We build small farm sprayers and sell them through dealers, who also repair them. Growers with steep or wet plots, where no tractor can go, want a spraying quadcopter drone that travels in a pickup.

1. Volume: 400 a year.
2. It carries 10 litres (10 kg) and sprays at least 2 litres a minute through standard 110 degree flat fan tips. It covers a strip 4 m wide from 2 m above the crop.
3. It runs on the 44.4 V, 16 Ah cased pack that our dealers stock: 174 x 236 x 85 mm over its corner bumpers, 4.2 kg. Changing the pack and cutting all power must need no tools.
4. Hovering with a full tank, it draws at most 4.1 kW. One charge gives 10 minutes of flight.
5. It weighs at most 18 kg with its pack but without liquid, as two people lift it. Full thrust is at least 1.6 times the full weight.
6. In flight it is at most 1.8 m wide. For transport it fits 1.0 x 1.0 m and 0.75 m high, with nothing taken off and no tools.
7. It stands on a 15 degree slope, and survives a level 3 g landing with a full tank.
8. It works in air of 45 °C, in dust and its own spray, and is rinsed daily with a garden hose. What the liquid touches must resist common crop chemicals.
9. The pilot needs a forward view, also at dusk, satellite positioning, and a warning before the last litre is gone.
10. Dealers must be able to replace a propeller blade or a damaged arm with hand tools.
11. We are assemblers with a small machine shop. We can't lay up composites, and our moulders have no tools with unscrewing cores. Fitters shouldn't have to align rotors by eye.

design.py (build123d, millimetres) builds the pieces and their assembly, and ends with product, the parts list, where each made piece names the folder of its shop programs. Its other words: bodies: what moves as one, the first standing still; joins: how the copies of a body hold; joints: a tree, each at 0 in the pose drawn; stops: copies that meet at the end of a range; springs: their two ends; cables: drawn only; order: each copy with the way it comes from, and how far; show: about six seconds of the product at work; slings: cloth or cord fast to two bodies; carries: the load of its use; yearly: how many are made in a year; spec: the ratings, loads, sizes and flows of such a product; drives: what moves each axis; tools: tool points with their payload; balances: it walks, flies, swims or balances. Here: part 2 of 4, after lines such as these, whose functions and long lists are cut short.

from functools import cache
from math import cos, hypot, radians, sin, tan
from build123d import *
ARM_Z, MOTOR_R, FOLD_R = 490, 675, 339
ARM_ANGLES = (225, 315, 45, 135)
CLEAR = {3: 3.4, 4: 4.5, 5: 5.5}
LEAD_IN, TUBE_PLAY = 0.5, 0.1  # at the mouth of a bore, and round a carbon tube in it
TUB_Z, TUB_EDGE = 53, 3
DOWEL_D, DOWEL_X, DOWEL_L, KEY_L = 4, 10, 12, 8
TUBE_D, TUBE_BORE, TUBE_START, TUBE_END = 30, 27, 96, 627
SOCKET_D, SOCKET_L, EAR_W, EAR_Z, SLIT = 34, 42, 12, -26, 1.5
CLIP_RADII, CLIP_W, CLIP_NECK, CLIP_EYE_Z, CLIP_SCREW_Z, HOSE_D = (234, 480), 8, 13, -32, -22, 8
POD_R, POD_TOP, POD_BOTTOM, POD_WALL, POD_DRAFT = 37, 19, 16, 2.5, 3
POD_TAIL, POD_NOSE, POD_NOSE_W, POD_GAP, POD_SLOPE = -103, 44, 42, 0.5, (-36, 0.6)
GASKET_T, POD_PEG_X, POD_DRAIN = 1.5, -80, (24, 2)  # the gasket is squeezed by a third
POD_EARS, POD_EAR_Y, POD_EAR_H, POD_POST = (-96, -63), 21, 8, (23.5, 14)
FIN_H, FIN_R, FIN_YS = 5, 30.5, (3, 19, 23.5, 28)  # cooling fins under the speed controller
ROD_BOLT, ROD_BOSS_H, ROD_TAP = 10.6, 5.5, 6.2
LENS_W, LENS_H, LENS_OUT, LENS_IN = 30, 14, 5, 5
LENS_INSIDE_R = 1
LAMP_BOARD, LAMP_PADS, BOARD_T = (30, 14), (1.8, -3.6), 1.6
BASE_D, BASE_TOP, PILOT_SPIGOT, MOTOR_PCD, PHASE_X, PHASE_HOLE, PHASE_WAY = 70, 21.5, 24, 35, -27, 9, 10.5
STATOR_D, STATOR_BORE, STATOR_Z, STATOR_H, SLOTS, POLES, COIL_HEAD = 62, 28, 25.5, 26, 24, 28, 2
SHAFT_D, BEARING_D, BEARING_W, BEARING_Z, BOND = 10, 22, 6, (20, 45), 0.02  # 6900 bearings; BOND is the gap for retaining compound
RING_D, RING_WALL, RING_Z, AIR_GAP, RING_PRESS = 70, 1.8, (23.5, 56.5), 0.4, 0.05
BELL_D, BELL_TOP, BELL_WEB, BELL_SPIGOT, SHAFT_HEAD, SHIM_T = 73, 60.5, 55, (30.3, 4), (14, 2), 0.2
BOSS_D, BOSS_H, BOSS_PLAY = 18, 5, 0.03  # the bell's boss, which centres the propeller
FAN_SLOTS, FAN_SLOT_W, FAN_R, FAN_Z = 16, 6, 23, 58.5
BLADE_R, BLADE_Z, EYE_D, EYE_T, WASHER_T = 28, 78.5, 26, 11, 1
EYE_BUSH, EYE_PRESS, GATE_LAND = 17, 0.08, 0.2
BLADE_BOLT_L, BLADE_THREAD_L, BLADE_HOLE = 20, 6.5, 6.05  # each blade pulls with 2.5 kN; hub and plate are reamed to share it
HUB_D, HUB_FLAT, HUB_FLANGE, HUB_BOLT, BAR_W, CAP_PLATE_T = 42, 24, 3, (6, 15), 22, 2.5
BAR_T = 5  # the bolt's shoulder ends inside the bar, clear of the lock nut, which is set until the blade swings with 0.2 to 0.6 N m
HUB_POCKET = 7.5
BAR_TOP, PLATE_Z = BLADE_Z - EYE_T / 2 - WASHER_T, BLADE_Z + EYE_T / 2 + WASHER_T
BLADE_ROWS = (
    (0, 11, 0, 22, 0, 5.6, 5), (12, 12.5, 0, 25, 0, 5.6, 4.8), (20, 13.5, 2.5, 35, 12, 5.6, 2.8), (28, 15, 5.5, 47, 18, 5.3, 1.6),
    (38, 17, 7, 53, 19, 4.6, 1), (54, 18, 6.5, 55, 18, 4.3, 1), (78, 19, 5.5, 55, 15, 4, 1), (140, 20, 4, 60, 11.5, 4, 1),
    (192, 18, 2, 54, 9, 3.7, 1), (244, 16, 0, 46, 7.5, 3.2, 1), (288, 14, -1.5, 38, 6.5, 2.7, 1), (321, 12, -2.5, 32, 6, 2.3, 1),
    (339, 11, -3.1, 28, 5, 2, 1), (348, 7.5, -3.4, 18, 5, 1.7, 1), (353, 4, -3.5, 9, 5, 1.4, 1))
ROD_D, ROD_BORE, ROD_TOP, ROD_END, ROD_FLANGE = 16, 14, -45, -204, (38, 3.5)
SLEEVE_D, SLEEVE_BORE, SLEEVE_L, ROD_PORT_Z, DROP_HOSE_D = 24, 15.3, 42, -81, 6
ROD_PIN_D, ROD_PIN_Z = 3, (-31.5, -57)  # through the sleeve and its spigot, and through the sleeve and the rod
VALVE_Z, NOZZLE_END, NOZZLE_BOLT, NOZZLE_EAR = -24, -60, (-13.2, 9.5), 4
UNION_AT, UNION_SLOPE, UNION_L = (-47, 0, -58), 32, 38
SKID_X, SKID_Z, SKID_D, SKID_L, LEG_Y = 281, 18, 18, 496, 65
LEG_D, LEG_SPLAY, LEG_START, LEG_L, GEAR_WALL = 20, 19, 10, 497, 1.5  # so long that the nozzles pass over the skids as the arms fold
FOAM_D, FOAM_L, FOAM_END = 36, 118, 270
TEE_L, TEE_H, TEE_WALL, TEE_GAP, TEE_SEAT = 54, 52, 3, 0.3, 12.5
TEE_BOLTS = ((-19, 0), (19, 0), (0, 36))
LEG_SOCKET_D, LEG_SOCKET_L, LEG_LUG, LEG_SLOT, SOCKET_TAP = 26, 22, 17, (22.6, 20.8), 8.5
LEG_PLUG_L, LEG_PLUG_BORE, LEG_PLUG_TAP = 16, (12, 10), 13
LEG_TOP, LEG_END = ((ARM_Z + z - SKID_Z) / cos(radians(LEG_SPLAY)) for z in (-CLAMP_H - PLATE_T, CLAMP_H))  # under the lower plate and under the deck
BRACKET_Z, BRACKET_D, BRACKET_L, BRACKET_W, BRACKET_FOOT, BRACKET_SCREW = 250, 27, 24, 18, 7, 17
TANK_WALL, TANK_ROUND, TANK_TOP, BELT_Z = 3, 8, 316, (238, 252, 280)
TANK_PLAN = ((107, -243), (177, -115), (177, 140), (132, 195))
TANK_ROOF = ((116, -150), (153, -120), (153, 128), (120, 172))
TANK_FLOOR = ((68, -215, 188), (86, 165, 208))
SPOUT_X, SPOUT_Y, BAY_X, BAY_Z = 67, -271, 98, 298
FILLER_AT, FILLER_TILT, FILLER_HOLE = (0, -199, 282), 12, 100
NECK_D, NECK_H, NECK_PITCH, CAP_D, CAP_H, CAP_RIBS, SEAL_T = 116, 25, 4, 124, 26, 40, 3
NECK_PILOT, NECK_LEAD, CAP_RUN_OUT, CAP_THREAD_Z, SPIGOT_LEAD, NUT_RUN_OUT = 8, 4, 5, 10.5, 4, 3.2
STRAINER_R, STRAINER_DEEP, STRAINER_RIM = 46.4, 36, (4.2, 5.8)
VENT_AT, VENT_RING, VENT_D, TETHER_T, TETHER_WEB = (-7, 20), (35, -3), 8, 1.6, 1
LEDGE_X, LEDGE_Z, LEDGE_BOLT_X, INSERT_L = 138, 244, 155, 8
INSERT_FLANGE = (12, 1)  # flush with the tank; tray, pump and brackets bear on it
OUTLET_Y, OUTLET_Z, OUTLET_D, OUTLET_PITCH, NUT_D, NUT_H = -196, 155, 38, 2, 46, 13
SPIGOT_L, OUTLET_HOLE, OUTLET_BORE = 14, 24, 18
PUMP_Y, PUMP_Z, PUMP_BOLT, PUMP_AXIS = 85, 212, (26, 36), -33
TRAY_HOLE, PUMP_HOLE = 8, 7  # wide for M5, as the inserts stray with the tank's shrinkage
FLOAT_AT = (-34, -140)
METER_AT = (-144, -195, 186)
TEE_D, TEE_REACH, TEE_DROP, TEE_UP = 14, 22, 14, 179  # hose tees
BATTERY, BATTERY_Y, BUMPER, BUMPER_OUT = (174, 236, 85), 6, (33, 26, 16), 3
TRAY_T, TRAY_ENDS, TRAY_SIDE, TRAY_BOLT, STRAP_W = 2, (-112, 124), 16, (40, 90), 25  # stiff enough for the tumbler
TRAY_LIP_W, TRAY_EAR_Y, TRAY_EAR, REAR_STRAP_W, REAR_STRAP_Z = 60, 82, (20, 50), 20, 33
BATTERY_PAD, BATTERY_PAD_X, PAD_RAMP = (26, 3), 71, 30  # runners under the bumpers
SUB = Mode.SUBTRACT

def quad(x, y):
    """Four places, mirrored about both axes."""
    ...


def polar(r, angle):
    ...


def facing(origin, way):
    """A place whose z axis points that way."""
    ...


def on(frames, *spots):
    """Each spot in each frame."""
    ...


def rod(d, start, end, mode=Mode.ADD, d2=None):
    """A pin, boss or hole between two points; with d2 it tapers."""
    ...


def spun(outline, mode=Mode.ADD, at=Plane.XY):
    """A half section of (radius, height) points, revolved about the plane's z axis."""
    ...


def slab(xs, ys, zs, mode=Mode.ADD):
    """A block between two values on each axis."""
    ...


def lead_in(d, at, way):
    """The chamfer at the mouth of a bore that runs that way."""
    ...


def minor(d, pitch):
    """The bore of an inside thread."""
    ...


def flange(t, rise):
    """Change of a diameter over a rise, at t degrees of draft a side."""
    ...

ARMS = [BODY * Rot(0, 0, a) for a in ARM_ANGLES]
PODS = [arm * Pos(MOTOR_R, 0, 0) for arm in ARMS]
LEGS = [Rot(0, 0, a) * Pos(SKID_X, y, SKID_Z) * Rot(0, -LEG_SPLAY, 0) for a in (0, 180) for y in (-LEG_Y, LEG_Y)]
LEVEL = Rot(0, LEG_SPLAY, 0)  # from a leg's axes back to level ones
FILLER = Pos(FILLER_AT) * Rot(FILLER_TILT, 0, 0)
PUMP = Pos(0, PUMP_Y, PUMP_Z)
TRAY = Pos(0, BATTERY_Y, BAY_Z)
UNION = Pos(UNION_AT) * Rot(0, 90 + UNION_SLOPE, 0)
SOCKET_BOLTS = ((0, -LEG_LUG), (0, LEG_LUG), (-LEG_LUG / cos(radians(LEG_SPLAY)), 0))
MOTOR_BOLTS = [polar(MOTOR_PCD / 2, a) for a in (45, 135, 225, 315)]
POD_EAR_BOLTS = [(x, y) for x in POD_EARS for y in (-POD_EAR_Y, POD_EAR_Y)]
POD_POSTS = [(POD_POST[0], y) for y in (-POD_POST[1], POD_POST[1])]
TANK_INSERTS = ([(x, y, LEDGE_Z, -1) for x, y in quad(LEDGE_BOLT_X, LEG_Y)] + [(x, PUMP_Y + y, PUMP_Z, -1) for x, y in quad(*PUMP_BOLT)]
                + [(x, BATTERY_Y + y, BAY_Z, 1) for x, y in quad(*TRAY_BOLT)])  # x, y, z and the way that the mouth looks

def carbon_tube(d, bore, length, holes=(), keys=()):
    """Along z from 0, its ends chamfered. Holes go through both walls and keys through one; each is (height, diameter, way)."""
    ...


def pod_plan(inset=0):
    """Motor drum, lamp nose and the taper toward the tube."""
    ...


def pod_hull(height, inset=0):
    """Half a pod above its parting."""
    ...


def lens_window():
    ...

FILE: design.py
def pod_half(height):
    seat, stop = TUBE_D / 2, TUBE_END - MOTOR_R
    along = Plane.YZ
    with BuildPart() as half:
        spun([(0, POD_TAIL), (seat + POD_WALL, POD_TAIL), (seat + POD_WALL, stop + 2), (seat - 1, stop + 12), (0, stop + 12)], at=along)
        for x in POD_EARS:
            spun([(seat, x - 4.5), (seat + 4, x - 3), (seat + 4, x + 3), (seat, x + 4.5)], at=along)
        split(bisect_by=Plane.XY)
        split(bisect_by=Plane((POD_TAIL, 0, 0), z_dir=(1, 0, -tan(radians(POD_DRAFT)))))
        add(pod_hull(height))
        for x, y in POD_EAR_BOLTS:
            rod(10, (x, y, 0), (x, y, POD_EAR_H), d2=9.2)
        with BuildPart(mode=SUB):
            add(pod_hull(height, POD_WALL))
            split(bisect_by=Plane((stop + POD_WALL, 0, 0), z_dir=(1, 0, -tan(radians(POD_DRAFT)))))
            for x, y in POD_POSTS:
                rod(7, (x, y, 0), (x, y, height), SUB, 7 + flange(2, height))
        with BuildPart(mode=SUB):
            rod(TUBE_D, (POD_TAIL - 1, 0, 0), (stop + 1, 0, 0))
            split(bisect_by=Plane((stop + 0.6, 0, 0), z_dir=(-1, 0, -tan(radians(2)))))
        rod(TUBE_D - 6, (stop - 2, 0, 0), (stop + 13, 0, 0), SUB)
        with BuildSketch():  # only the two posts meet the other half, so the ears clamp the tube
            Rectangle(-3 * POD_TAIL, 3 * POD_R)
            with Locations(*POD_POSTS):
                Circle(4, mode=SUB)
        extrude(amount=POD_GAP, mode=SUB)
        extrude(lens_window(), 6, mode=SUB)
    return half.part


def make_pod_top():
    with BuildPart() as top:
        add(pod_half(POD_TOP))
        rod(DOWEL_D, (POD_PEG_X, 0, TUBE_D / 2 + 0.5), (POD_PEG_X, 0, TUBE_BORE / 2 - 1), d2=DOWEL_D - 0.2)  # it keys the pod to the tube
        for x, y in POD_EAR_BOLTS:
            rod(CLEAR[4], (x, y, 0), (x, y, POD_EAR_H), SUB, CLEAR[4] + 0.6)
            rod(9.2, (x, y, POD_EAR_H), (x, y, POD_TOP + 1), SUB, 10.2)
        for x, y in POD_POSTS:
            rod(3, (x, y, 0), (x, y, 11), SUB)
        for (x, y), d in [((0, 0), PILOT_SPIGOT + 0.4), ((PHASE_X, 0), PHASE_HOLE), *[(p, CLEAR[4]) for p in MOTOR_BOLTS]]:
            rod(d, (x, y, POD_TOP - POD_WALL), (x, y, POD_TOP), SUB)
    return top.part


def make_pod_bottom():
    """Drawn with its fins up, like the top half."""
    with BuildPart() as bottom:
        add(pod_half(POD_BOTTOM))
        with BuildSketch(Plane.XY.offset(POD_BOTTOM)):
            for y in FIN_YS:
                with Locations((0, y), (0, -y)):
                    SlotOverall(2 * (FIN_R ** 2 - y * y) ** 0.5, 2.4)
        extrude(amount=FIN_H, taper=3)
        for x, y in quad(ROD_BOLT, ROD_BOLT):
            rod(7.6, (x, y, POD_BOTTOM), (x, y, POD_BOTTOM + ROD_BOSS_H), d2=6.8)
            rod(3, (x, y, POD_BOTTOM + ROD_BOSS_H), (x, y, POD_BOTTOM + ROD_BOSS_H - ROD_TAP), SUB)
        for x, y in POD_EAR_BOLTS:
            rod(4, (x, y, 0), (x, y, POD_EAR_H), SUB)
            rod(9.2, (x, y, POD_EAR_H), (x, y, POD_BOTTOM), SUB, 10.4)
        for x, y in POD_POSTS:
            rod(3.6, (x, y, 0), (x, y, POD_BOTTOM), SUB)
        rod(POD_DRAIN[1], (POD_DRAIN[0], 0, POD_BOTTOM - POD_WALL), (POD_DRAIN[0], 0, POD_BOTTOM), SUB)
    return bottom.part


def make_pod_gasket():
    """One side of the seam, from the tube's entry to the lens."""
    with BuildPart() as gasket:
        with BuildSketch():
            add(pod_plan())
            with Locations((POD_TAIL + 0.5, 0)):
                Rectangle(-POD_TAIL / 2, TUBE_D / 2 + POD_WALL, align=(Align.MIN, Align.MIN))
            add(pod_plan(POD_WALL), mode=SUB)
            with Locations((0, TUBE_D / 2 + 0.1)):
                Rectangle(-3 * POD_TAIL, POD_R, align=(Align.CENTER, Align.MIN), mode=Mode.INTERSECT)
        extrude(amount=GASKET_T)
    return gasket.part


@cache
def lens_room(grow=0):
    with BuildPart() as room:
        with BuildSketch(Plane.XY.offset(-LENS_IN)):
            RectangleRounded(LENS_W - 3.2 + 2 * grow, LENS_H - 3.2 + 2 * grow, 1.5 + grow)
        extrude(amount=LENS_IN + LENS_OUT - 2 + grow, taper=1.5)
        fillet(room.edges().group_by(Axis.Z)[-1], LENS_INSIDE_R + grow)
    return room.part


def make_lamp_lens():
    """A hollow cap; its spigot goes into the pod's nose."""
    with BuildPart() as lens:
        with BuildSketch():
            RectangleRounded(LENS_W + 3, LENS_H + 3, 4.5)
        extrude(amount=LENS_OUT, taper=20)
        fillet(lens.edges().group_by(Axis.Z)[-1], 1.5)
        with BuildSketch():
            RectangleRounded(LENS_W, LENS_H, 2.5)
        extrude(amount=-LENS_IN, taper=0.6)
        add(lens_room(), mode=SUB)
    return lens.part


def make_lamp_board():
    with BuildPart() as board:
        with BuildSketch():
            RectangleRounded(LAMP_BOARD[0] - 0.4, LAMP_BOARD[1] - 0.4, 2.5)
        extrude(amount=BOARD_T)
    return board.part


# ================================================================ motor
HUB_TOP, SPIGOT_Z = BEARING_Z[1] + BEARING_W, POD_TOP - 2
BEARING_SEAT, STATOR_SEAT = BEARING_D + 2 * BOND, STATOR_BORE - 2 * BOND
BASE_OUTSIDE = [(PILOT_SPIGOT / 2 + 0.1, SPIGOT_Z), (PILOT_SPIGOT / 2 + 0.1, POD_TOP), (BASE_D / 2, POD_TOP), (BASE_D / 2, BASE_TOP), (21.5, BASE_TOP), (21.5, STATOR_Z),
                (STATOR_SEAT / 2, STATOR_Z), (STATOR_SEAT / 2, HUB_TOP - 1), (STATOR_SEAT / 2 - 0.4, HUB_TOP)]
BASE_BORE = [(BEARING_SEAT / 2 + 0.3, HUB_TOP), (BEARING_SEAT / 2, HUB_TOP - 0.3), (BEARING_SEAT / 2, BEARING_Z[1]), (9.5, BEARING_Z[1]), (9.5, BEARING_Z[0] + BEARING_W),
             (BEARING_SEAT / 2, BEARING_Z[0] + BEARING_W), (BEARING_SEAT / 2, SPIGOT_Z + 0.3), (BEARING_SEAT / 2 + 0.3, SPIGOT_Z)]


def make_motor_base():
    with BuildPart() as base:
        spun(BASE_OUTSIDE + BASE_BORE)
        for x, y in MOTOR_BOLTS:
            rod(4, (x, y, POD_TOP), (x, y, STATOR_Z), SUB)
        rod(PHASE_WAY, (PHASE_X, 0, POD_TOP), (PHASE_X, 0, BASE_TOP), SUB)
    return base.part


def make_lead_bush():
    """It lines the way of the phase leads through the pod's roof."""
    r, top = PHASE_HOLE / 2, POD_WALL
    with BuildPart() as bush:
        spun([(r - 0.9, -1), (r + 1, -1), (r + 1, 0), (r + 0.15, 0), (r + 0.15, top), (r + 0.45, top), (r - 0.2, top + 0.8), (r - 0.9, top + 0.8)])
    return bush.part


def make_stator():
    with BuildPart() as stator:
        with BuildSketch(Plane.XY.offset(STATOR_Z)):
            Circle(STATOR_D / 2)
            with PolarLocations(26, SLOTS, 180 / SLOTS):
                Polygon((-4, -1.5), (3.6, -2.5), (3.6, -0.7), (6, -0.7), (6, 0.7), (3.6, 0.7), (3.6, 2.5), (-4, 1.5), align=None, mode=SUB)
            Circle(STATOR_BORE / 2, mode=SUB)
        extrude(amount=STATOR_H)
    return stator.part


def make_winding():
    """The coils, with their heads joined above and below the teeth; the cooling air rises between them."""
    with BuildPart() as winding:
        with BuildSketch(Plane.XY.offset(STATOR_Z)):
            with PolarLocations(26, SLOTS, 180 / SLOTS):
                Polygon((-3.6, -1.35), (3.4, -2.27), (3.4, 2.27), (-3.6, 1.35), align=None)
        extrude(amount=STATOR_H)
        for z, way in ((STATOR_Z, -1), (STATOR_Z + STATOR_H, 1)):
            spun([(22.2, z), (29.5, z), (28.8, z + COIL_HEAD * way), (22.8, z + COIL_HEAD * way)])
        with BuildSketch(Plane.XY.offset(STATOR_Z - COIL_HEAD)):
            with PolarLocations(27, SLOTS, 180 / SLOTS):
                Rectangle(7, 0.9)
        extrude(amount=STATOR_H + 2 * COIL_HEAD, mode=SUB)
    return winding.part


def make_magnet_ring():
    inside, face = RING_D / 2 - RING_WALL, STATOR_D / 2 + AIR_GAP
    with BuildPart() as ring:
        spun([(inside, RING_Z[0]), (RING_D / 2, RING_Z[0]), (RING_D / 2, RING_Z[1]), (inside, RING_Z[1])])
        lead_in(2 * inside, (0, 0, RING_Z[1]), (0, 0, -1))
        with BuildSketch(Plane.XY.offset(STATOR_Z)):
            with PolarLocations(face + 1, POLES):
                Rectangle(2, 5.6)
        extrude(amount=STATOR_H)
    return ring.part


RING_SEAT, BELL_FOOT, BOSS_R, BOSS_TOP = RING_D / 2 - RING_WALL + RING_PRESS / 2, RING_Z[1] - BELL_SPIGOT[1], (BOSS_D - BOSS_PLAY) / 2, BELL_TOP + BOSS_H
BELL_CROWN = [(BOSS_R - LEAD_IN, BOSS_TOP), (BOSS_R, BOSS_TOP - LEAD_IN), (BOSS_R, BELL_TOP), (24, BELL_TOP), (BELL_D / 2, BELL_TOP - 1)]
BELL_RIM = [(RING_SEAT - 0.3, BELL_FOOT), (RING_SEAT, BELL_FOOT + 0.3), (RING_SEAT, RING_Z[1]), (BELL_D / 2, RING_Z[1])]
BELL_INSIDE = [(BELL_SPIGOT[0], BELL_FOOT), (BELL_SPIGOT[0], BELL_WEB)]


def make_bell():
    """Its spigot is pressed into the magnet ring, so heat tightens the fit. The slots under its crown are a centrifugal fan:
    it draws air in between base and ring, up through the winding and out at the rim."""
    with BuildPart() as bell:
        spun([*BELL_CROWN, *BELL_RIM[::-1], *BELL_INSIDE, (SHAFT_D / 2, BELL_WEB), (SHAFT_D / 2, BOSS_TOP)])
        with BuildSketch(Plane.XY.offset(BELL_FOOT)):
            with PolarLocations((FAN_R + BELL_D / 2) / 2, FAN_SLOTS):
                SlotCenterToCenter(BELL_D / 2 - FAN_R, FAN_SLOT_W)
        extrude(amount=FAN_Z - BELL_FOOT, mode=SUB)
        for x, y in quad(*HUB_BOLT):
            rod(3, (x, y, BELL_WEB), (x, y, BELL_TOP), SUB)
    return bell.part


CIRCLIP_Z, SHAFT_TOP = BEARING_Z[0] - SHIM_T - 1, BOSS_TOP + SHAFT_HEAD[1]
SHAFT_OUTLINE = [(0, SPIGOT_Z), (SHAFT_D / 2 - 0.5, SPIGOT_Z), (SHAFT_D / 2, SPIGOT_Z + 0.5), (SHAFT_D / 2, CIRCLIP_Z), (4.8, CIRCLIP_Z), (4.8, CIRCLIP_Z + 1.1),
                 (SHAFT_D / 2, CIRCLIP_Z + 1.1), (SHAFT_D / 2, BELL_WEB - 0.5), (SHAFT_D / 2 + 0.015, BELL_WEB), (SHAFT_D / 2 + 0.015, BOSS_TOP),
                 (SHAFT_HEAD[0] / 2, BOSS_TOP), (SHAFT_HEAD[0] / 2, SHAFT_TOP), (0, SHAFT_TOP)]


def make_motor_shaft():
    with BuildPart() as shaft:
        spun(SHAFT_OUTLINE)
    return shaft.part


def make_ring(bore, outside, height):
    """A washer, shim or bearing ring."""
    with BuildPart() as ring:
        spun([(bore / 2, 0), (outside / 2, 0), (outside / 2, height), (bore / 2, height)])
    return ring.part


def make_circlip():
    """DIN 471, 10 x 1."""
    with BuildPart() as clip:
        with BuildSketch():
            with Locations((0, 0.36)):
                Circle(6.24)
            with Locations((-2.7, -5.4), (2.7, -5.4)):
                Rectangle(3, 4.4)
            Circle(4.8, mode=SUB)
            Rectangle(2.4, 9, align=(Align.CENTER, Align.MAX), mode=SUB)
            with Locations((-2.7, -6.2), (2.7, -6.2)):
                Circle(0.75, mode=SUB)
        extrude(amount=1)
    return clip.part


def make_e_clip():
    """DIN 6799, 3.2."""
    with BuildPart() as clip:
        with BuildSketch():
            Circle(3.5)
            Circle(1.6, mode=SUB)
            Rectangle(4, 2.7, align=(Align.MIN, Align.CENTER), mode=SUB)
        extrude(amount=0.6)
    return clip.part


# ================================================================ propeller
def make_blade_hub():
    with BuildPart() as hub:
        with BuildSketch(Plane.XY.offset(BELL_TOP)):
            Circle(HUB_D / 2)
            Rectangle(HUB_FLAT, HUB_D, mode=Mode.INTERSECT)
            with Locations(*quad(*HUB_BOLT)):
                Circle(CLEAR[3] / 2, mode=SUB)
        extrude(amount=HUB_FLANGE)
        slab((-HUB_FLAT / 2, HUB_FLAT / 2), (-BAR_W / 2, BAR_W / 2), (BELL_TOP, BAR_TOP))
        with BuildSketch(Plane.XY.offset(BAR_TOP)):
            SlotCenterToCenter(2 * BLADE_R, BAR_W)
            with Locations((-BLADE_R, 0), (BLADE_R, 0)):
                Circle(BLADE_HOLE / 2, mode=SUB)
        extrude(amount=-BAR_T)
        rod(12, (0, 0, BAR_TOP), (0, 0, PLATE_Z))
        rod(4, (0, 0, BELL_TOP), (0, 0, PLATE_Z), SUB)
        rod(BOSS_D, (0, 0, BELL_TOP), (0, 0, BELL_TOP + HUB_POCKET), SUB)
        lead_in(BOSS_D, (0, 0, BELL_TOP), (0, 0, 1))
    return hub.part


def make_blade_plate(reamed=True):
    with BuildPart() as plate:
        with BuildSketch():
            SlotCenterToCenter(2 * BLADE_R, BAR_W)
            if reamed:
                with Locations((-BLADE_R, 0), (BLADE_R, 0)):
                    Circle(BLADE_HOLE / 2, mode=SUB)
            Circle(CLEAR[4] / 2, mode=SUB)
        extrude(amount=CAP_PLATE_T)
    return plate.part


def blade_rows(count=58):
    """The rows at even steps, on curves that never overshoot them."""
    rows = BLADE_ROWS
    steps = [hypot(b[0] - a[0], b[3] - a[3]) for a, b in zip(rows, rows[1:])]
    rates = [[(v - u) / h for u, v in zip(a, b)] for a, b, h in zip(rows, rows[1:], steps)]
    slopes = [rates[0], *([2 * p * q / (p + q) if p * q > 0 else 0 for p, q in zip(a, b)] for a, b in zip(rates, rates[1:])), rates[-1]]
    out = []
    for i in range(count):
        s, k = i * sum(steps) / (count - 1), 0
        while k < len(steps) - 1 and s > steps[k]:
            s, k = s - steps[k], k + 1
        t, h = s / steps[k], steps[k]
        out.append([(1 + 2 * t) * (1 - t) ** 2 * a + t * (1 - t) ** 2 * h * p + t * t * (3 - 2 * t) * b + t * t * (t - 1) * h * q
                    for a, b, p, q in zip(rows[k], rows[k + 1], slopes[k], slopes[k + 1])])
    return out


def camber_line(row, u):
    """A point in the middle of a row's thickness, from the leading edge (u = 0) to the trailing edge (u = 1)."""
    x, y, z, chord, pitch = row[:5]
    camber = 0.03 * chord * min(pitch / 10, 1)
    return Vector(x, u * chord - y, z - u * chord * tan(radians(pitch)) + 4 * camber * u * (1 - u))


def aerofoil(row):
    thick, land = row[5:]
    shape = ((0, 0), (0.06, 0.5), (0.17, 0.85), (0.35, 1), (0.58, 0.82), (0.8, 0.45), (1, 0))  # share of the chord, share of the thickness
    skins = [[camber_line(row, u) + Vector(0, 0, side * (land + (thick - land) * t) / 2) for u, t in shape] for side in (1, -1)]
    curves = [Edge.make_spline(skin, parameters=[u for u, _ in shape]) for skin in skins]
    return Wire([curves[0], Edge.make_line(skins[0][-1], skins[1][-1]), curves[1], Edge.make_line(skins[1][0], skins[0][0])])


@cache
def make_clockwise_blade():
    r, t = EYE_D / 2, EYE_T / 2
    with BuildPart() as blade:
        add(Solid.make_loft([aerofoil(row) for row in blade_rows()]))
        spun([(0, -t), (r - 0.1, -t), (r, 0), (r - 0.1, t), (0, t)])
        for s in (1, -1):  # a flat for the mould's gate
            split(bisect_by=Plane((GATE_LAND - r, 0, 0), z_dir=(1, 0, s * tan(radians(0.6)))))
        rod(EYE_BUSH, (0, 0, -t), (0, 0, t), SUB)
    return blade.part


def make_anticlockwise_blade():
    with BuildPart() as blade:
        add(make_clockwise_blade())
        mirror(about=Plane.XZ, mode=Mode.REPLACE)
    return blade.part


BLADE_BUSH_OUTLINE = [(BLADE_HOLE / 2, 0), (EYE_BUSH / 2 - 0.2, 0), ((EYE_BUSH + EYE_PRESS) / 2, 0.6), ((EYE_BUSH + EYE_PRESS) / 2, EYE_T), (BLADE_HOLE / 2, EYE_T)]


def make_blade_bush():
    """It spreads the bolt's pull over the eye."""
    with BuildPart() as bush:
        spun(BLADE_BUSH_OUTLINE)
    return bush.part


# ================================================================ drop rod and nozzle
ROD_MOUNT_Z = -POD_BOTTOM - ROD_BOSS_H
SLEEVE_TOP = ROD_MOUNT_Z - ROD_FLANGE[1]
SLEEVE_PINS = [z - SLEEVE_TOP + SLEEVE_L for z in ROD_PIN_Z]
ROD_MOUNT_OUTLINE = [(5, 0), (ROD_FLANGE[0] / 2, 0), (ROD_FLANGE[0] / 2, -ROD_FLANGE[1]), (ROD_D / 2, -ROD_FLANGE[1]), (ROD_D / 2, -16), (ROD_D / 2 + 0.5, -16),
                     (ROD_D / 2 + 0.5, -17), (ROD_D / 2 - 0.7, -20), (5, -20)]


def make_rod_mount():
    """A flange with a barbed spigot for the sleeve."""
    with BuildPart() as mount:
        spun(ROD_MOUNT_OUTLINE)
        for x, y in quad(ROD_BOLT, ROD_BOLT):
            rod(CLEAR[3], (x, y, 0), (x, y, -ROD_FLANGE[1]), SUB)
        rod(ROD_PIN_D, (0, -ROD_D, ROD_PIN_Z[0] - ROD_MOUNT_Z), (0, ROD_D, ROD_PIN_Z[0] - ROD_MOUNT_Z), SUB)
    return mount.part


def make_rod_sleeve():
    """It lets the rod give when it brushes the crop."""
    with BuildPart() as sleeve:
        add(make_ring(SLEEVE_BORE, SLEEVE_D, SLEEVE_L))
        for z in SLEEVE_PINS:
            rod(ROD_PIN_D, (0, -SLEEVE_D, z), (0, SLEEVE_D, z), SUB)
    return sleeve.part


def make_spring_pin():
    """ISO 8752, from z = 0 down."""
    r, length = ROD_PIN_D / 2, SLEEVE_D
    with BuildPart() as pin:
        spun([(r - 0.6, 0), (r - 0.3, 0), (r, -0.6), (r, 0.6 - length), (r - 0.3, -length), (r - 0.6, -length)])
        slab((-0.18, 0.18), (-ROD_PIN_D, 0), (0, -length), SUB)
    return pin.part


def make_drop_rod():
    with BuildPart() as tube:
        add(carbon_tube(ROD_D, ROD_BORE, ROD_TOP - ROD_END, [(ROD_PIN_Z[1] - ROD_END, ROD_PIN_D, (0, 1, 0))]))
        with BuildSketch(Plane.YZ):
            with Locations((0, ROD_PORT_Z - ROD_END)):
                SlotOverall(16, DROP_HOSE_D + 1, rotation=90)
        extrude(amount=-ROD_D, mode=SUB)
    return tube.part


def make_nozzle_body():
    """The rod ends at z = 0."""
    with BuildPart() as body:
        spun([(ROD_D / 2, 16), (10, 16), (10, 2), (12, 0), (12, -8), (10, -10), (10, -14), (11.5, -16), (11.5, -34), (9, -37), (9, -41), (11, -42), (11, -46), (9, -47),
              (9, NOZZLE_END), (0, NOZZLE_END), (0, 0), (ROD_D / 2, 0)])
        slab((-17, -9), (-NOZZLE_EAR, NOZZLE_EAR), (4, 15))
        slab((-18, 0), (-0.6, 0.6), (3, 17), SUB)
        rod(CLEAR[3], *[(NOZZLE_BOLT[0], y, NOZZLE_BOLT[1]) for y in (-NOZZLE_EAR, NOZZLE_EAR)], SUB)
        rod(22, (0, 0, VALVE_Z), (24, 0, VALVE_Z))
        rod(DROP_HOSE_D, (0, 0, 0), (0, 0, -12), SUB)
        rod(4, (0, 0, -12), (0, 0, VALVE_Z + 3), SUB)
        rod(4, (0, 0, VALVE_Z - 3), (0, 0, NOZZLE_END), SUB)
        for z in (VALVE_Z + 4, VALVE_Z - 4):
            rod(3.6, (0, 0, z), (22, 0, z), SUB)
        rod(16, (21, 0, VALVE_Z), (24, 0, VALVE_Z), SUB)
    return body.part


def make_valve_knob():
    along = Plane((0, 0, VALVE_Z), z_dir=(1, 0, 0))
    with BuildPart() as knob:
        spun([(11, 14), (15.5, 14), (15.5, 27), (13, 31), (8.5, 32), (8, 42), (7, 43), (0, 43), (0, 24), (11, 24)], at=along)
        with BuildSketch(along.offset(14)):
            with PolarLocations(15, 4):
                Circle(1.6)
        extrude(amount=13)
        with BuildSketch(Plane.YZ.offset(14)):  # the two wings
            with Locations((0, VALVE_Z - 16), (0, VALVE_Z + 16)):
                SlotOverall(7, 4, rotation=90)
        extrude(amount=13)
    return knob.part


def make_nozzle_cap():
    with BuildPart() as cap:
        spun([(9, -50), (16, -50), (17, -52), (17, -58), (15.5, -59), (14.5, -68), (11, -73), (5, -73), (5, NOZZLE_END - 3), (9, NOZZLE_END - 3)])
        for plane, out, tip in ((Plane.XZ, 17.5, -68), (Plane.YZ, 20, -78)):  # ribs, and the wings that turn it
            with BuildSketch(plane):
                for s in (1, -1):
                    Polygon((s * 12, -52), (s * out, -52), (s * (out - 2), tip), (s * 10, tip), align=None)
            extrude(amount=1, both=True)
    return cap.part


def make_nozzle_tip():
    with BuildPart() as tip:
        spun([(2, NOZZLE_END), (8.9, NOZZLE_END), (8.9, NOZZLE_END - 3), (4.9, NOZZLE_END - 3), (4.9, -74), (3, -76), (0.6, -76), (0.6, -73), (2, -71)])
        slab((-6, 6), (-0.5, 0.5), (-76, -74), SUB)
    return tip.part


def push_in_end(d, tube, reach, at):
    """One mouth of a push-in fitting, along the plane's z axis."""
    spun([(0, 0), (d / 2 - 1.5, 0), (d / 2 - 1.5, reach - 15), (d / 2, reach - 13), (d / 2, reach), (0, reach)], at=at)


def push_in_bore(tube, reach, at):
    spun([(0, 0), (tube / 2 - 1, 0), (tube / 2 - 1, reach - 12), (tube / 2, reach - 12), (tube / 2, reach), (0, reach)], SUB, at)


def make_fitting(d, mouths):
    """A push-in union, elbow or tee; mouths are (way, tube, reach)."""
    with BuildPart() as fitting:
        Sphere(d / 2 - 1.4)
        for way, tube, reach in mouths:
            push_in_end(d, tube, reach, Plane((0, 0, 0), z_dir=way))
        for way, tube, reach in mouths:
            push_in_bore(tube, reach, Plane((0, 0, 0), z_dir=way))
    return fitting.part


def make_release_collar(tube):
    with BuildPart() as collar:
        spun([(tube / 2, 0), (tube / 2 + 1.5, 0), (tube / 2 + 1.5, 1.5), (tube / 2 + 3, 1.5), (tube / 2 + 3, 3.5), (tube / 2, 3.5)])
    return collar.part


def make_hose(d, path):
    """A hose along a curve."""
    start = Plane(path @ 0, z_dir=path % 0)
    with BuildPart() as hose:
        with BuildSketch(start):
            Circle(d / 2)
            Circle(d / 2 - 1, mode=SUB)
        sweep(path=path)
    return hose.part


def make_drop_hose():
    """From the union, in at the rod's side and down to the nozzle."""
    start = (UNION * Pos(0, 0, UNION_L / 2 - 12)).position
    knee = Vector(0, 0, start.Z + start.X * tan(radians(UNION_SLOPE)))
    with BuildLine() as way:
        FilletPolyline(start, knee, (0, 0, ROD_END - 12), radius=3 * DROP_HOSE_D)
    return make_hose(DROP_HOSE_D, way.wire())


# ================================================================ landing gear; z runs up the leg and x points outward
def make_leg():
    return carbon_tube(LEG_D, LEG_D - 2 * GEAR_WALL, LEG_L, [(TEE_BOLTS[2][1] - LEG_START, 3.2, (1, 0, 0))])


LEG_BORE, LEG_PLUG_SEAT, LEG_PLUG_R = LEG_D + TUBE_PLAY, LEG_START + LEG_L - LEG_END, (LEG_D - TUBE_PLAY) / 2 - GEAR_WALL
LEG_PLUG_TIP = LEG_PLUG_SEAT - LEG_PLUG_L
LEG_PLUG_SPIGOT = [(LEG_PLUG_R - LEAD_IN, LEG_PLUG_TIP), (LEG_PLUG_R, LEG_PLUG_TIP + LEAD_IN), (LEG_PLUG_R, LEG_PLUG_SEAT), (LEG_D / 2, LEG_PLUG_SEAT)]


def make_leg_plug():
    """Bonded in the leg's top, and mitred to lie flat under the deck."""
    r, floor = LEG_PLUG_BORE[0] / 2, LEG_PLUG_TIP + LEG_PLUG_BORE[1]
    with BuildPart() as plug:
        spun([(0, floor + r * tan(radians(31))), (r, floor), (r, LEG_PLUG_TIP), *LEG_PLUG_SPIGOT, (LEG_D / 2, LEG_D / 2), (0, LEG_D / 2)])
        split(bisect_by=Plane(LEVEL), keep=Keep.BOTTOM)
        rod(5, (0, 0, 0), (LEVEL * Pos(0, 0, -LEG_PLUG_TAP)).position, SUB)
    return plug.part


def make_skid():
    return carbon_tube(SKID_D, SKID_D - 2 * GEAR_WALL, SKID_L, [(SKID_L / 2 + y + along, 3.2, (1, 0, 0)) for y in (-LEG_Y, LEG_Y) for along, _ in TEE_BOLTS[:2]])


def make_skid_sleeve():
    return make_ring(SKID_D - 0.5, FOAM_D, FOAM_L)


def tee_tubes(grow, past, mode):
    """The two tubes' room in a tee half, which lies with the skid along x and the leg along y."""
    rod(SKID_D + 2 * grow, (-TEE_L / 2 - past, 0, 0), (TEE_L / 2 + past, 0, 0), mode)
    rod(LEG_D + 2 * grow, (0, 0 if grow else SKID_D / 4, 0), (0, TEE_H + past, 0), mode)

def make_skid_tee():
    """One of two like halves."""
    with BuildPart() as tee:
        tee_tubes(TEE_WALL, 0, Mode.ADD)
        with BuildSketch():
            Polygon((-TEE_L / 2 + 2, 0), (TEE_L / 2 - 2, 0), (TEE_L / 2 - 2, 11), (12, 30), (-12, 30), (-TEE_L / 2 + 2, 11), align=None)
        extrude(amount=TEE_WALL)
        for x, y in TEE_BOLTS:
            rod(9, (x, y, 0), (x, y, TEE_SEAT), d2=8)
        with BuildSketch():
            Polygon((-TEE_L / 2, -20), (TEE_L / 2, -20), (TEE_L / 2, TEE_H), (-TEE_L / 2, TEE_H), align=None)
        extrude(amount=20, taper=2, mode=Mode.INTERSECT)
        split(bisect_by=Plane.XY.offset(TEE_GAP))
        tee_tubes(0, 1, SUB)
        for x, y in TEE_BOLTS:
            rod(CLEAR[3], (x, y, 0), (x, y, TEE_SEAT), SUB)
            rod(9, (x, y, TEE_SEAT), (x, y, TEE_SEAT + 2), SUB, 10)
    return tee.part


def leg_socket_section(bore=LEG_BORE):
    with BuildSketch() as section:
        Circle(LEG_SOCKET_D / 2)
        RectangleRounded(14, 2 * LEG_LUG + 9, 2)
        with Locations((-LEG_LUG / 2 - 3, 0)):
            RectangleRounded(LEG_LUG + 5, 10, 2)
        Circle(bore / 2, mode=SUB)
    return section.sketch


def make_leg_socket():
    """A length of profile, mitred to lie flat under the lower plate; the leg slides up through it to the deck."""
    with BuildPart() as socket:
        extrude(Plane.XY.offset(-LEG_SOCKET_L) * leg_socket_section(), LEG_SOCKET_L + 12)
        split(bisect_by=Plane(LEVEL), keep=Keep.BOTTOM)
        for x, y in SOCKET_BOLTS:
            rod(4, (LEVEL * Pos(x, y, 0)).position, (LEVEL * Pos(x, y, -SOCKET_TAP)).position, SUB)
        lead_in(LEG_BORE, (0, 0, -LEG_SOCKET_L), (0, 0, 1))
    return socket.part


BRACKET_SEAT = LEVEL * Pos(LEDGE_BOLT_X - SKID_X + (BRACKET_Z - SKID_Z) * tan(radians(LEG_SPLAY)), 0, LEDGE_Z - BRACKET_Z)


def make_tank_bracket():
    """A slit ring on the leg, and a level foot under the tank's ledge."""
    half = BRACKET_L / 2
    foot = [(BRACKET_SEAT * Pos(x, 0, z)).position for x, z in ((-8, 0), (40, 0), (40, -BRACKET_FOOT), (-8, -BRACKET_FOOT))]
    with BuildPart() as bracket:
        with BuildSketch(Plane.XY.offset(-half)) as plan:
            Circle(BRACKET_D / 2)
            Rectangle(BRACKET_SCREW + 5, EAR_W, align=(Align.MIN, Align.CENTER))
            Rectangle(60, BRACKET_W, align=(Align.MAX, Align.CENTER))
            fillet(plan.vertices().filter_by(lambda v: 5 < abs(v.X) < 15), 4.2)
            Circle(LEG_BORE / 2, mode=SUB)
            Rectangle(30, SLIT, align=(Align.MIN, Align.CENTER), mode=SUB)
        extrude(amount=BRACKET_L)
        lead_in(LEG_BORE, (0, 0, half), (0, 0, -1))
        with BuildSketch(Plane.XZ) as side:
            Polygon(*[(p.X, p.Z) for p in foot], align=None)
            with Locations((8, 0)):
                Rectangle(2 * (8 + BRACKET_D / 2 + 1), BRACKET_L)
            fillet(side.vertices().filter_by(lambda v: -15 < v.X < -14 and abs(v.Y) < half - 0.1), 3.2)
        extrude(amount=BRACKET_D, both=True, mode=Mode.INTERSECT)
        rod(CLEAR[4], (BRACKET_SCREW, -EAR_W, 0), (BRACKET_SCREW, 0, 0), SUB)
        rod(4, (BRACKET_SCREW, 0, 0), (BRACKET_SCREW, EAR_W, 0), SUB)
        rod(CLEAR[5], (BRACKET_SEAT * Pos(0, 0, 1)).position, (BRACKET_SEAT * Pos(0, 0, -BRACKET_FOOT - 1)).position, SUB)
    return bracket.part


# ================================================================ tank
def facet(a, b, c, inside):
    """The plane through three points, looking away from a point inside."""
    a, b, c = Vector(a), Vector(b), Vector(c)
    normal = (b - a).cross(c - a)
    return Plane(a, z_dir=normal if normal.dot(a - Vector(inside)) > 0 else -normal)


def gem(facets, inside, inset, radius):
    """A body bounded by facets and their mirror images, set in and with all its edges rounded."""
    body = Solid.make_box(1200, 1200, 600, Plane((-600, -600, 0)))
    for points in facets:
        plane = facet(*points, inside)
        twin = facet(*[(-x, y, z) for x, y, z in points], (-inside[0], *inside[1:]))
        for cut in [plane] + [twin] * (abs(plane.z_dir.X) > 1e-6):
            body = body.split(cut.offset(-inset - radius), keep=Keep.BOTTOM)
    return body.offset_3d([], radius, kind=Kind.ARC)


def wall_facets(a, b, z, lean):
    """A wall through two plan points at height z, leaning in by lean a millimetre of rise (or of fall, if negative)."""
    (ax, ay), (bx, by) = a, b
    run = hypot(bx - ax, by - ay)
    return (ax, ay, z), (bx, by, z), (ax - abs(lean) * (by - ay) / run, ay + abs(lean) * (bx - ax) / run, z + (1 if lean > 0 else -1))


@cache
def tank_hull(inset=0):
    low, belt, high = BELT_Z
    plan = [(0, TANK_PLAN[0][1]), *TANK_PLAN, (0, TANK_PLAN[-1][1])]
    (fx, fy, fz), (rx, ry, rz) = TANK_FLOOR
    p, roof = TANK_PLAN, [(x, y, TANK_TOP) for x, y in TANK_ROOF]
    facets = [wall_facets(a, b, belt, lean) for a, b in zip(plan, plan[1:]) for lean in (0.06, -0.06)]
    facets += [roof[:3], ((0, p[0][1], belt + 8), (*p[0], belt + 8), roof[0]), ((*p[0], belt + 8), (*p[1], high), roof[1]), ((*p[1], high), (*p[2], high), roof[1]),
               ((*p[2], high), (*p[3], high), roof[2]), ((*p[3], high), (0, p[3][1], high), roof[3]), ((*p[0], belt + 8), roof[0], roof[1])]
    facets += [((0, fy, fz), (fx, fy, fz), (rx, ry, rz)), ((0, p[0][1], low), (*p[0], low), (fx, fy, fz)), ((*p[0], low), (*p[1], low), (fx, fy, fz)),
               ((*p[1], low), (*p[2], low), (rx + 20, 0, fz + 10)), ((*p[2], low), (*p[3], low), (rx, ry, rz)), ((*p[3], low), (0, p[3][1], low), (rx, ry, rz))]
    pad = [tuple((FILLER * Pos(x, y)).position) for x, y in ((0, 0), (10, 0), (0, 10))]
    nose = [(0, SPOUT_Y), (SPOUT_X, SPOUT_Y), (SPOUT_X + 8, -170)]
    spout = [wall_facets(a, b, belt, lean) for a, b in zip(nose, nose[1:]) for lean in (0.08, -0.08)]
    spout += [pad, ((0, SPOUT_Y, belt - 8), (10, SPOUT_Y, belt - 8), (0, fy, fz + 12)), ((0, -180, 212), (10, -180, 212), (0, -180, 222)), ((0, 0, 212), (10, 0, 212), (0, 10, 212))]
    with BuildPart() as hull:
        add(gem(facets, (0, 0, belt), inset, TANK_ROUND - inset))
        add(trough(BAY_X, BAY_Z, inset), mode=SUB)
        add(FILLER * Pos(0, -62, 0) * trough(SPOUT_X + 2, 0, inset, 290), mode=SUB)
        add(gem(spout, (0, -220, belt), inset, TANK_ROUND - 2 - inset))
        for s in (1, -1):
            add(Pos(s * (LEDGE_X + 50), 0, LEDGE_Z) * Rot(0, 180, 0) * trough(50, 0, inset), mode=SUB)
        ledges = hull.edges().filter_by(lambda e: all(abs((e @ u).Z - LEDGE_Z - inset) < 0.01 for u in (0, 1)) and abs((e @ 0.5).X) > LEDGE_X + 10)
        fillet(ledges, TANK_ROUND - 2 - inset)
        with BuildPart(mode=SUB) as seat:
            with BuildSketch(Plane((0, PUMP_Y, PUMP_Z + inset))):
                grow = inset * tan(radians(35))
                RectangleRounded(2 * (PUMP_BOLT[0] + 16 + grow), 2 * (PUMP_BOLT[1] + 16 + grow), 12 + grow)
            extrude(amount=-30, taper=-20)
            fillet(seat.edges().group_by(Axis.Z)[-1], 3 + inset)
        r, sump = OUTLET_D / 2 + 2 - inset, OUTLET_Z + SPIGOT_L
        spun([(0, sump + inset), (r + 0.5 * inset, sump + inset), (r + 4, sump + 7 + inset / 2), (r + 6, fz + 8), (r + 2, fz + 24), (0, fz + 24)], at=Plane((0, OUTLET_Y, 0)))
    return hull.part


def trough(half, floor, grow, length=700):
    """An open channel along y, with leaning sides and a rounded floor."""
    with BuildPart() as channel:
        with BuildSketch(Plane.XZ) as section:
            x = half + grow * 0.77
            Polygon((-x, floor - grow), (x, floor - grow), (x + 27, floor - grow + 100), (-x - 27, floor - grow + 100), align=None)
            fillet(section.vertices().group_by(Axis.Y)[0], 5 + grow)
        extrude(amount=length / 2, both=True)
    return channel.part


def insert_pins(grow, mode):
    """Blind pockets for the inserts, which the wall follows."""
    r, deep, rim, sunk = 3 + grow, INSERT_L + 3 + grow, INSERT_FLANGE[0] / 2, INSERT_FLANGE[1]
    for x, y, z, way in TANK_INSERTS:
        outline = ([(0, 0), (r + 2, 0), (r + 2, grow), (r, grow + 1.4), (r, deep - 0.6 * grow), (r - 0.6 * grow, deep), (0, deep)] if grow
                   else [(0, 0), (rim, 0), (rim, sunk), (r, sunk), (r, deep), (0, deep)])
        spun(outline, mode, Plane((x, y, z), z_dir=(0, 0, -way)))


TANK_FLOOR_SLOPE = (TANK_FLOOR[1][2] - TANK_FLOOR[0][2]) / (TANK_FLOOR[1][1] - TANK_FLOOR[0][1])
FLOAT = facing((*FLOAT_AT, TANK_FLOOR[0][2] + (FLOAT_AT[1] - TANK_FLOOR[0][1]) * TANK_FLOOR_SLOPE), (0, -TANK_FLOOR_SLOPE, 1))


@cache
def tank_outside():
    with BuildPart() as outside:
        add(tank_hull())
        insert_pins(0, SUB)
    return outside.part


@cache
def tank_room():
    with BuildPart() as room:
        add(tank_hull(TANK_WALL))
        insert_pins(TANK_WALL, SUB)
    return room.part


def make_tank():
    with BuildPart() as tank:
        add(tank_outside())
        add(tank_room(), mode=SUB)
        rod(FILLER_HOLE, (FILLER * Pos(0, 0, 1)).position, (FILLER * Pos(0, 0, -6)).position, SUB)
        rod(OUTLET_HOLE, (0, OUTLET_Y, OUTLET_Z), (0, OUTLET_Y, OUTLET_Z + SPIGOT_L + 4), SUB)
        rod(8.2, (FLOAT * Pos(0, 0, -1)).position, (FLOAT * Pos(0, 0, 5)).position, SUB)
    return tank.part


NECK_BORE, CAP_BORE, NUT_BORE = NECK_D - 10, minor(NECK_D, NECK_PITCH), minor(OUTLET_D, OUTLET_PITCH)
NECK_LIP = [(NECK_D / 2, NECK_H - NECK_LEAD), (CAP_BORE / 2 - 0.25, NECK_H - NECK_LEAD), (CAP_BORE / 2 - 0.25, NECK_H)]


def make_filler_neck():
    """Spin-welded into the tank's hole; the thread is 116 x 4. Notches in its pilot let the air out until the tank is full."""
    hole, bore = FILLER_HOLE / 2, NECK_BORE / 2
    with BuildPart() as neck:
        spun([(hole - 3, -NECK_PILOT), (hole - 0.2, -NECK_PILOT), (hole - 0.1, 0), (NECK_D / 2, 0), *NECK_LIP, (bore + 0.3, NECK_H), (bore, 3), (hole - 2.8, 3)])
        for angle in range(0, 360, 45):
            with BuildSketch(Plane.YZ.rotated((0, 0, angle))):
                Polygon((-5, -NECK_PILOT), (5, -NECK_PILOT), (4, -TANK_WALL), (-4, -TANK_WALL), align=None)
            extrude(amount=hole + 1, mode=SUB)
    return neck.part


def make_strainer():
    """A slotted basket that hangs in the neck, on pads that let the air out under its rim."""
    r, deep, (under, top) = STRAINER_R, -STRAINER_DEEP, STRAINER_RIM
    with BuildPart() as strainer:
        spun([(0, deep), (r - 4, deep), (r, under), (r + 5.6, under), (r + 5.6, top), (r - 1.45, top), (r - 5.45, deep + 1.6), (0, deep + 1.6)])
        for angle in range(30, 360, 60):
            rod(3.4, (*polar(r + 3.5, angle), under), (*polar(r + 3.5, angle), 3), d2=3)
        with BuildSketch(Plane.XY.offset(deep)):
            for k in range(-8, 9):
                y = 4.4 * k
                reach = ((r - 8) ** 2 - y * y) ** 0.5
                with Locations((reach / 2 + 0.75, y), (-reach / 2 - 0.75, y)):
                    Rectangle(reach - 1.5, 1.4)
        extrude(amount=1.6, mode=SUB)
    return strainer.part


CAP_ROOF = NECK_H + SEAL_T - 1  # 3 N m on the cap squeezes its closed-cell seal by a third
CAP_TOP = CAP_ROOF + 3


def make_filler_cap():
    """Its plain skirt centres it on the neck before the thread takes; it is shut in under three turns."""
    r, foot, skirt = CAP_D / 2 - 1, CAP_TOP - CAP_H, NECK_D / 2 + LEAD_IN
    with BuildPart() as cap:
        spun([(skirt + 0.15, foot), (r + 0.5, foot), (r, CAP_TOP - 2), (r - 1.5, CAP_TOP + 0.6), (r - 4.5, CAP_TOP + 0.6), (r - 5.5, CAP_TOP), (0, CAP_TOP), (0, CAP_ROOF),
              (CAP_BORE / 2, CAP_ROOF), (CAP_BORE / 2, CAP_ROOF - CAP_RUN_OUT), (NECK_D / 2, CAP_ROOF - CAP_RUN_OUT), (NECK_D / 2, CAP_THREAD_Z), (skirt, CAP_THREAD_Z)])
        for k in range(CAP_RIBS):
            rod(3.6, (*polar(r - 0.3, 360 * k / CAP_RIBS), foot), (*polar(r - 0.5, 360 * k / CAP_RIBS), CAP_TOP - 4), d2=3)
        rod(VENT_D, (*VENT_AT, CAP_ROOF), (*VENT_AT, CAP_TOP), SUB)
        rod(CLEAR[3], (*VENT_RING, CAP_ROOF), (*VENT_RING, CAP_TOP), SUB)
    return cap.part


def make_cap_seal():
    return make_ring(NECK_BORE - 3, CAP_BORE + 0.6, SEAL_T)


def make_vent_plug():
    """A barbed breathing plug on a tether, whose eye is bolted to the cap and seals the bolt."""
    (ax, ay), (bx, by) = VENT_AT, VENT_RING
    with BuildPart() as plug:
        with BuildSketch():
            with Locations(VENT_AT):
                Circle(10)
            with Locations(VENT_RING):
                Circle(11.5)
            SlotArc(Edge.make_line((ax - (bx - ax) * 0.26, ay - (by - ay) * 0.26), VENT_RING), 5.5)
            with Locations(VENT_RING):
                Circle(1.5, mode=SUB)
        extrude(amount=TETHER_T)
        rod(13, (bx, by, TETHER_WEB), (bx, by, TETHER_T), SUB)
        r, roof = VENT_D / 2, CAP_ROOF - CAP_TOP
        spun([(0, -5), (r - 0.4, -5), (r + 0.5, roof - 0.6), (r + 0.15, roof), (r + 0.15, 0), (6.5, 0), (6, 7), (4.5, 8.5), (0, 8.5)], at=Plane((ax, ay, 0)))
        spun([(0, -5), (2.4, -5), (2.1, 6), (0.7, 6), (0.7, 8.5), (0, 8.5)], SUB, Plane((ax, ay, 0)))
    return plug.part


NUT_FLOOR, NUT_BASE, ELBOW_THREAD = OUTLET_Z - 0.85 * SEAL_T, 7, (13.16, 1.337)  # the seal is squeezed by 15 per cent
SPIGOT_OUTLINE = [(OUTLET_BORE / 2, 0), (NUT_BORE / 2 - 0.2, 0), (NUT_BORE / 2 - 0.2, SPIGOT_LEAD - 1), (OUTLET_D / 2, SPIGOT_LEAD), (OUTLET_D / 2, SPIGOT_L), (OUTLET_HOLE / 2 - 0.1, SPIGOT_L),
                  (OUTLET_HOLE / 2 - 0.1, SPIGOT_L + TANK_WALL), (OUTLET_BORE / 2, SPIGOT_L + TANK_WALL)]


def make_outlet_spigot():
    """Spin-welded into the sump."""
    with BuildPart() as spigot:
        spun(SPIGOT_OUTLINE)
    return spigot.part


def make_outlet_nut():
    """On the tank's 38 x 2 spigot, with a G1/4 port for the elbow."""
    r, port = NUT_D / 2, ELBOW_THREAD[0] / 2
    with BuildPart() as nut:
        spun([(port, -NUT_BASE), (port + 3.6, -NUT_BASE), (port + 4, -3.4), (r - 5, -3.4), (r - 4.6, -NUT_BASE), (r - 2, -NUT_BASE), (r - 0.8, 1.2 - NUT_BASE), (r - 0.5, NUT_H), (OUTLET_D / 2, NUT_H), (OUTLET_D / 2, NUT_RUN_OUT),
              (NUT_BORE / 2, NUT_RUN_OUT), (NUT_BORE / 2, 0), (port, 0)])
        for angle in range(0, 360, 30):
            rod(1.8, (*polar(r - 1, angle), 0), (*polar(r - 0.8, angle), NUT_H), d2=2.2)
    return nut.part


def make_outlet_seal():
    return make_ring(29, NUT_BORE - 0.2, SEAL_T)


ELBOW = Pos(0, OUTLET_Y, NUT_FLOOR - NUT_BASE - 14)
ELBOW_REACH, SUCTION_D = 27, 10


def make_outlet_elbow():
    """Push-in elbow G1/4, sold with its sealing ring; the origin is on the tube's axis, which points to -x."""
    with BuildPart() as elbow:
        add(make_fitting(18, [((-1, 0, 0), SUCTION_D, ELBOW_REACH)]))
        rod(17, (0, 0, -8.5), (0, 0, 9))
        with BuildSketch(Plane.XY.offset(9)):
            RegularPolygon(8.5, 6, major_radius=False)
        extrude(amount=5)
        rod(ELBOW_THREAD[0], (0, 0, 14), (0, 0, 21))
        rod(8, (0, 0, -4), (0, 0, 21), SUB)
        push_in_bore(SUCTION_D, ELBOW_REACH, Plane((0, 0, 0), z_dir=(-1, 0, 0)))
    return elbow.part


METER_IN, METER_OUT, METER_REACH = Vector(0.68, 0, -0.73).normalized(), Vector(0, 0.9, 0.44).normalized(), 28
PUMP_PORT_X, PUMP_PORT_REACH = -42, 46


def make_flow_meter():
    with BuildPart() as meter:
        add(make_fitting(17, [(METER_IN, SUCTION_D, METER_REACH), (METER_OUT, SUCTION_D, METER_REACH)]))
        face = Plane((0, 0, 0), z_dir=METER_IN.cross(METER_OUT))
        spun([(0, -13), (14, -13), (17, -10), (17, 7), (19, 7), (19, 11), (15, 14), (0, 14)], at=face)
        with BuildSketch(face.offset(11)):  # the heads of the cover's screws
            with PolarLocations(15.5, 4, 45):
                Circle(2.6)
        extrude(amount=4.5)
        spun([(0, -6), (11, -6), (11, 6), (0, 6)], SUB, face)
        for way in (METER_IN, METER_OUT):
            push_in_bore(SUCTION_D, METER_REACH, Plane((0, 0, 0), z_dir=way))
    return meter.part


def straight(frame, way, *distances):
    """Two points along a direction of a frame."""
    return [(frame * Pos(Vector(way) * distance)).position for distance in distances]


def out_of(frame, way, reach):
    """A hose's straight run from 12 deep in a push-in mouth."""
    return straight(frame, way, reach - 12, reach + 6)


def into(frame, way, reach):
    return out_of(frame, way, reach)[::-1]


def heading(before, at, after):
    """The direction of a smooth line at a point, from its neighbours."""
    return sum((step.normalized() / step.length ** 0.5 for step in (after - at, at - before) if step.length), Vector()).normalized()


def routed_hose(d, *stations):
    """A station is a point that the hose passes, or a pair of points between which it runs straight."""
    runs = [station if isinstance(station, list) else [Vector(station)] for station in stations]
    ways = [(run[1] - run[0]).normalized() if len(run) > 1 else heading(runs[k - 1][-1], run[0], runs[k + 1][0]) for k, run in enumerate(runs)]
    with BuildLine() as way:
        for k, run in enumerate(runs):
            if k:
                start = runs[k - 1][-1]
                pull = 0.36 * (run[0] - start).length
                Bezier(start, start + ways[k - 1] * pull, run[0] - ways[k] * pull, run[0])
            if len(run) > 1:
                Line(*run)
    return make_hose(d, way.wire())


def spots(frame, *points):
    return [(frame * Pos(*p)).position for p in points]


METER, PUMP_PORTS = Pos(METER_AT), PUMP * Pos(PUMP_PORT_X, 0, PUMP_AXIS)
MAIN_TEE = LEGS[1] * Pos(LEG_D / 2 + TEE_D / 2, 0, TEE_UP)
TEE_SEATS = [Location(Plane((s * 124, 0, ARM_Z - TUB_Z - TEE_DROP), x_dir=(0, 0, -1), z_dir=(0, s, 0))) for s in (1, -1)]
SIDE_TEES = on(TEE_SEATS, Rot(0, 0, 55))  # the branch looks down and out
TEE_MOUTHS = ((0, 0, -1), (0, 0, 1), (0, -1, 0))


# The hoses under the tank cross the planes in which the arms fold above the nozzles' sweep, or inside it
def make_outlet_hose():
    return routed_hose(SUCTION_D, out_of(ELBOW, (-1, 0, 0), ELBOW_REACH), into(METER, METER_IN, METER_REACH))


def make_suction_hose():
    return routed_hose(SUCTION_D, out_of(METER, METER_OUT, METER_REACH), (-136, -130, 202), (-96, -55, 186), into(PUMP_PORTS, (0, -1, 0), PUMP_PORT_REACH))


def make_delivery_hose():
    """From the pump, back under it and across to the tee on the rear right leg."""
    return routed_hose(HOSE_D, out_of(PUMP_PORTS, (0, 1, 0), PUMP_PORT_REACH), (-37, 166, 149), (-22, 134, 116), (4, 60, 112), (64, 14, 112), (171, 18, 108),
                       *spots(MAIN_TEE, (-30, -42, -74), (0, -18, -60)), into(MAIN_TEE, TEE_MOUTHS[0], TEE_REACH))


def make_riser_hose():
    """Up the leg to the right side's tee."""
    return routed_hose(HOSE_D, out_of(MAIN_TEE, TEE_MOUTHS[1], TEE_REACH), *spots(MAIN_TEE, (11, -1, 56), (15, -8, 86), (6, -22, 140)), (172, 20, 362), into(SIDE_TEES[0], TEE_MOUTHS[2], TEE_REACH))


def make_cross_hose():
    """Under the tank to the left side's tee."""
    return routed_hose(HOSE_D, out_of(MAIN_TEE, TEE_MOUTHS[2], TEE_REACH), (204, -8, 180), (90, -18, 168), (-60, -20, 162), (-160, -18, 194), (-190, -14, 268), (-174, -6, 347),
                       into(SIDE_TEES[1], TEE_MOUTHS[2], TEE_REACH))


def arm_hose(k):
    """From a side tee through both clips to the union. It hangs under the fold, and goes slack there when the arm is let down."""
    arm, (sx, sy) = ARMS[k], (1 if v > 0 else -1 for v in polar(1, ARM_ANGLES[k]))
    inner, outer = (straight(arm * Pos(r, 0, CLIP_EYE_Z), (1, 0, 0), -CLIP_W, CLIP_W) for r in CLIP_RADII)
    return routed_hose(HOSE_D, out_of(SIDE_TEES[sx < 0], (0, 0, sx * sy), TEE_REACH), (sx * 122, sy * 66, 422), (sx * 128, sy * 116, 427), inner,
                       *spots(arm, (FOLD_R - 30, 0, -45), (FOLD_R + 40, 0, -47)), outer, *spots(arm, (555, 0, -31)), into(PODS[k] * UNION, (0, 0, -1), UNION_L / 2))


def make_arm_hose():
    return arm_hose(0)


def make_opposite_arm_hose():
    return arm_hose(1)


def make_pump():
    """Brushless diaphragm pump, hanging by its foot."""
    along = Plane((0, 0, PUMP_AXIS), z_dir=(1, 0, 0))
    outlet_collar = facing((PUMP_PORT_X, PUMP_PORT_REACH, PUMP_AXIS), (0, 1, 0)) * make_release_collar(HOSE_D)
    with BuildPart() as pump:
        with BuildSketch():
            RectangleRounded(2 * PUMP_BOLT[0] + 16, 2 * PUMP_BOLT[1] + 16, 8)
            with Locations(*quad(*PUMP_BOLT)):
                Circle(PUMP_HOLE / 2, mode=SUB)
        extrude(amount=-3)
        slab((-20, 24), (-12, 12), (-3, -14))
        spun([(0, -26), (27, -26), (27, 0), (23, 3), (23, 52), (20, 56), (0, 56)], at=along)
        with BuildSketch(along.offset(-58)):
            RectangleRounded(44, 44, 10)
        extrude(amount=32)
        for s, tube in ((-1, SUCTION_D), (1, HOSE_D)):
            port = Plane((PUMP_PORT_X, 0, PUMP_AXIS), z_dir=(0, s, 0))
            push_in_end(17, tube, PUMP_PORT_REACH, port)
        for s, tube in ((-1, SUCTION_D), (1, HOSE_D)):
            push_in_bore(tube, PUMP_PORT_REACH, Plane((PUMP_PORT_X, 0, PUMP_AXIS), z_dir=(0, s, 0)))
        add(outlet_collar)
        spun([(0, -24), (12, -24), (12, -10), (4, -10), (4, 8), (15.4, 8), (15.4, 42), (4, 42), (4, 56), (0, 56)], SUB, along)
    return pump.part


def make_pump_rotor():
    """Magnet rotor, shaft and the eccentric that works the diaphragm."""
    with BuildPart() as rotor:
        spun([(0, -14), (3.97, -14), (3.97, 8.1), (15, 8.1), (15, 41.9), (3.97, 41.9), (3.97, 55), (0, 55)], at=Plane((0, 0, PUMP_AXIS), z_dir=(1, 0, 0)))
        rod(19, (-22, 0, PUMP_AXIS + 1.5), (-12, 0, PUMP_AXIS + 1.5))
    return rotor.part


def make_float_switch():
    """It stands on the tank's floor, its M8 stem down through it."""
    with BuildPart() as switch:
        spun([(0, -8), (4, -8), (4, TANK_WALL + 1.25), (8, TANK_WALL + 1.25), (8, 7), (3.5, 7), (3.5, 9), (9.5, 9), (9.5, 25), (3.5, 25), (3.5, 33), (6, 33), (6, 35), (0, 35)])
    return switch.part


# ================================================================ battery
TRAY_X = BATTERY[0] / 2 + 1  # inside of the tray's sides
TRAY_SLOT = (STRAP_W + 3, 4, 10.5)  # length, height and the height of its middle
EAR_SLOT = (TRAY_SLOT[1], REAR_STRAP_W + 3)
CASE_X, CASE_Y = (v / 2 - BUMPER_OUT for v in BATTERY[:2])  # the pack's walls
BATTERY_SEAT = TRAY_T + BATTERY_PAD[1]
BATTERY_AT = TRAY * Pos(0, 0, BATTERY_SEAT + BATTERY[2] / 2)
BUMPERS = [Pos(x, y, z) for x, y in quad((BATTERY[0] - BUMPER[0]) / 2, (BATTERY[1] - BUMPER[1]) / 2) for z in ((BATTERY[2] - BUMPER[2]) / 2, (BUMPER[2] - BATTERY[2]) / 2)]
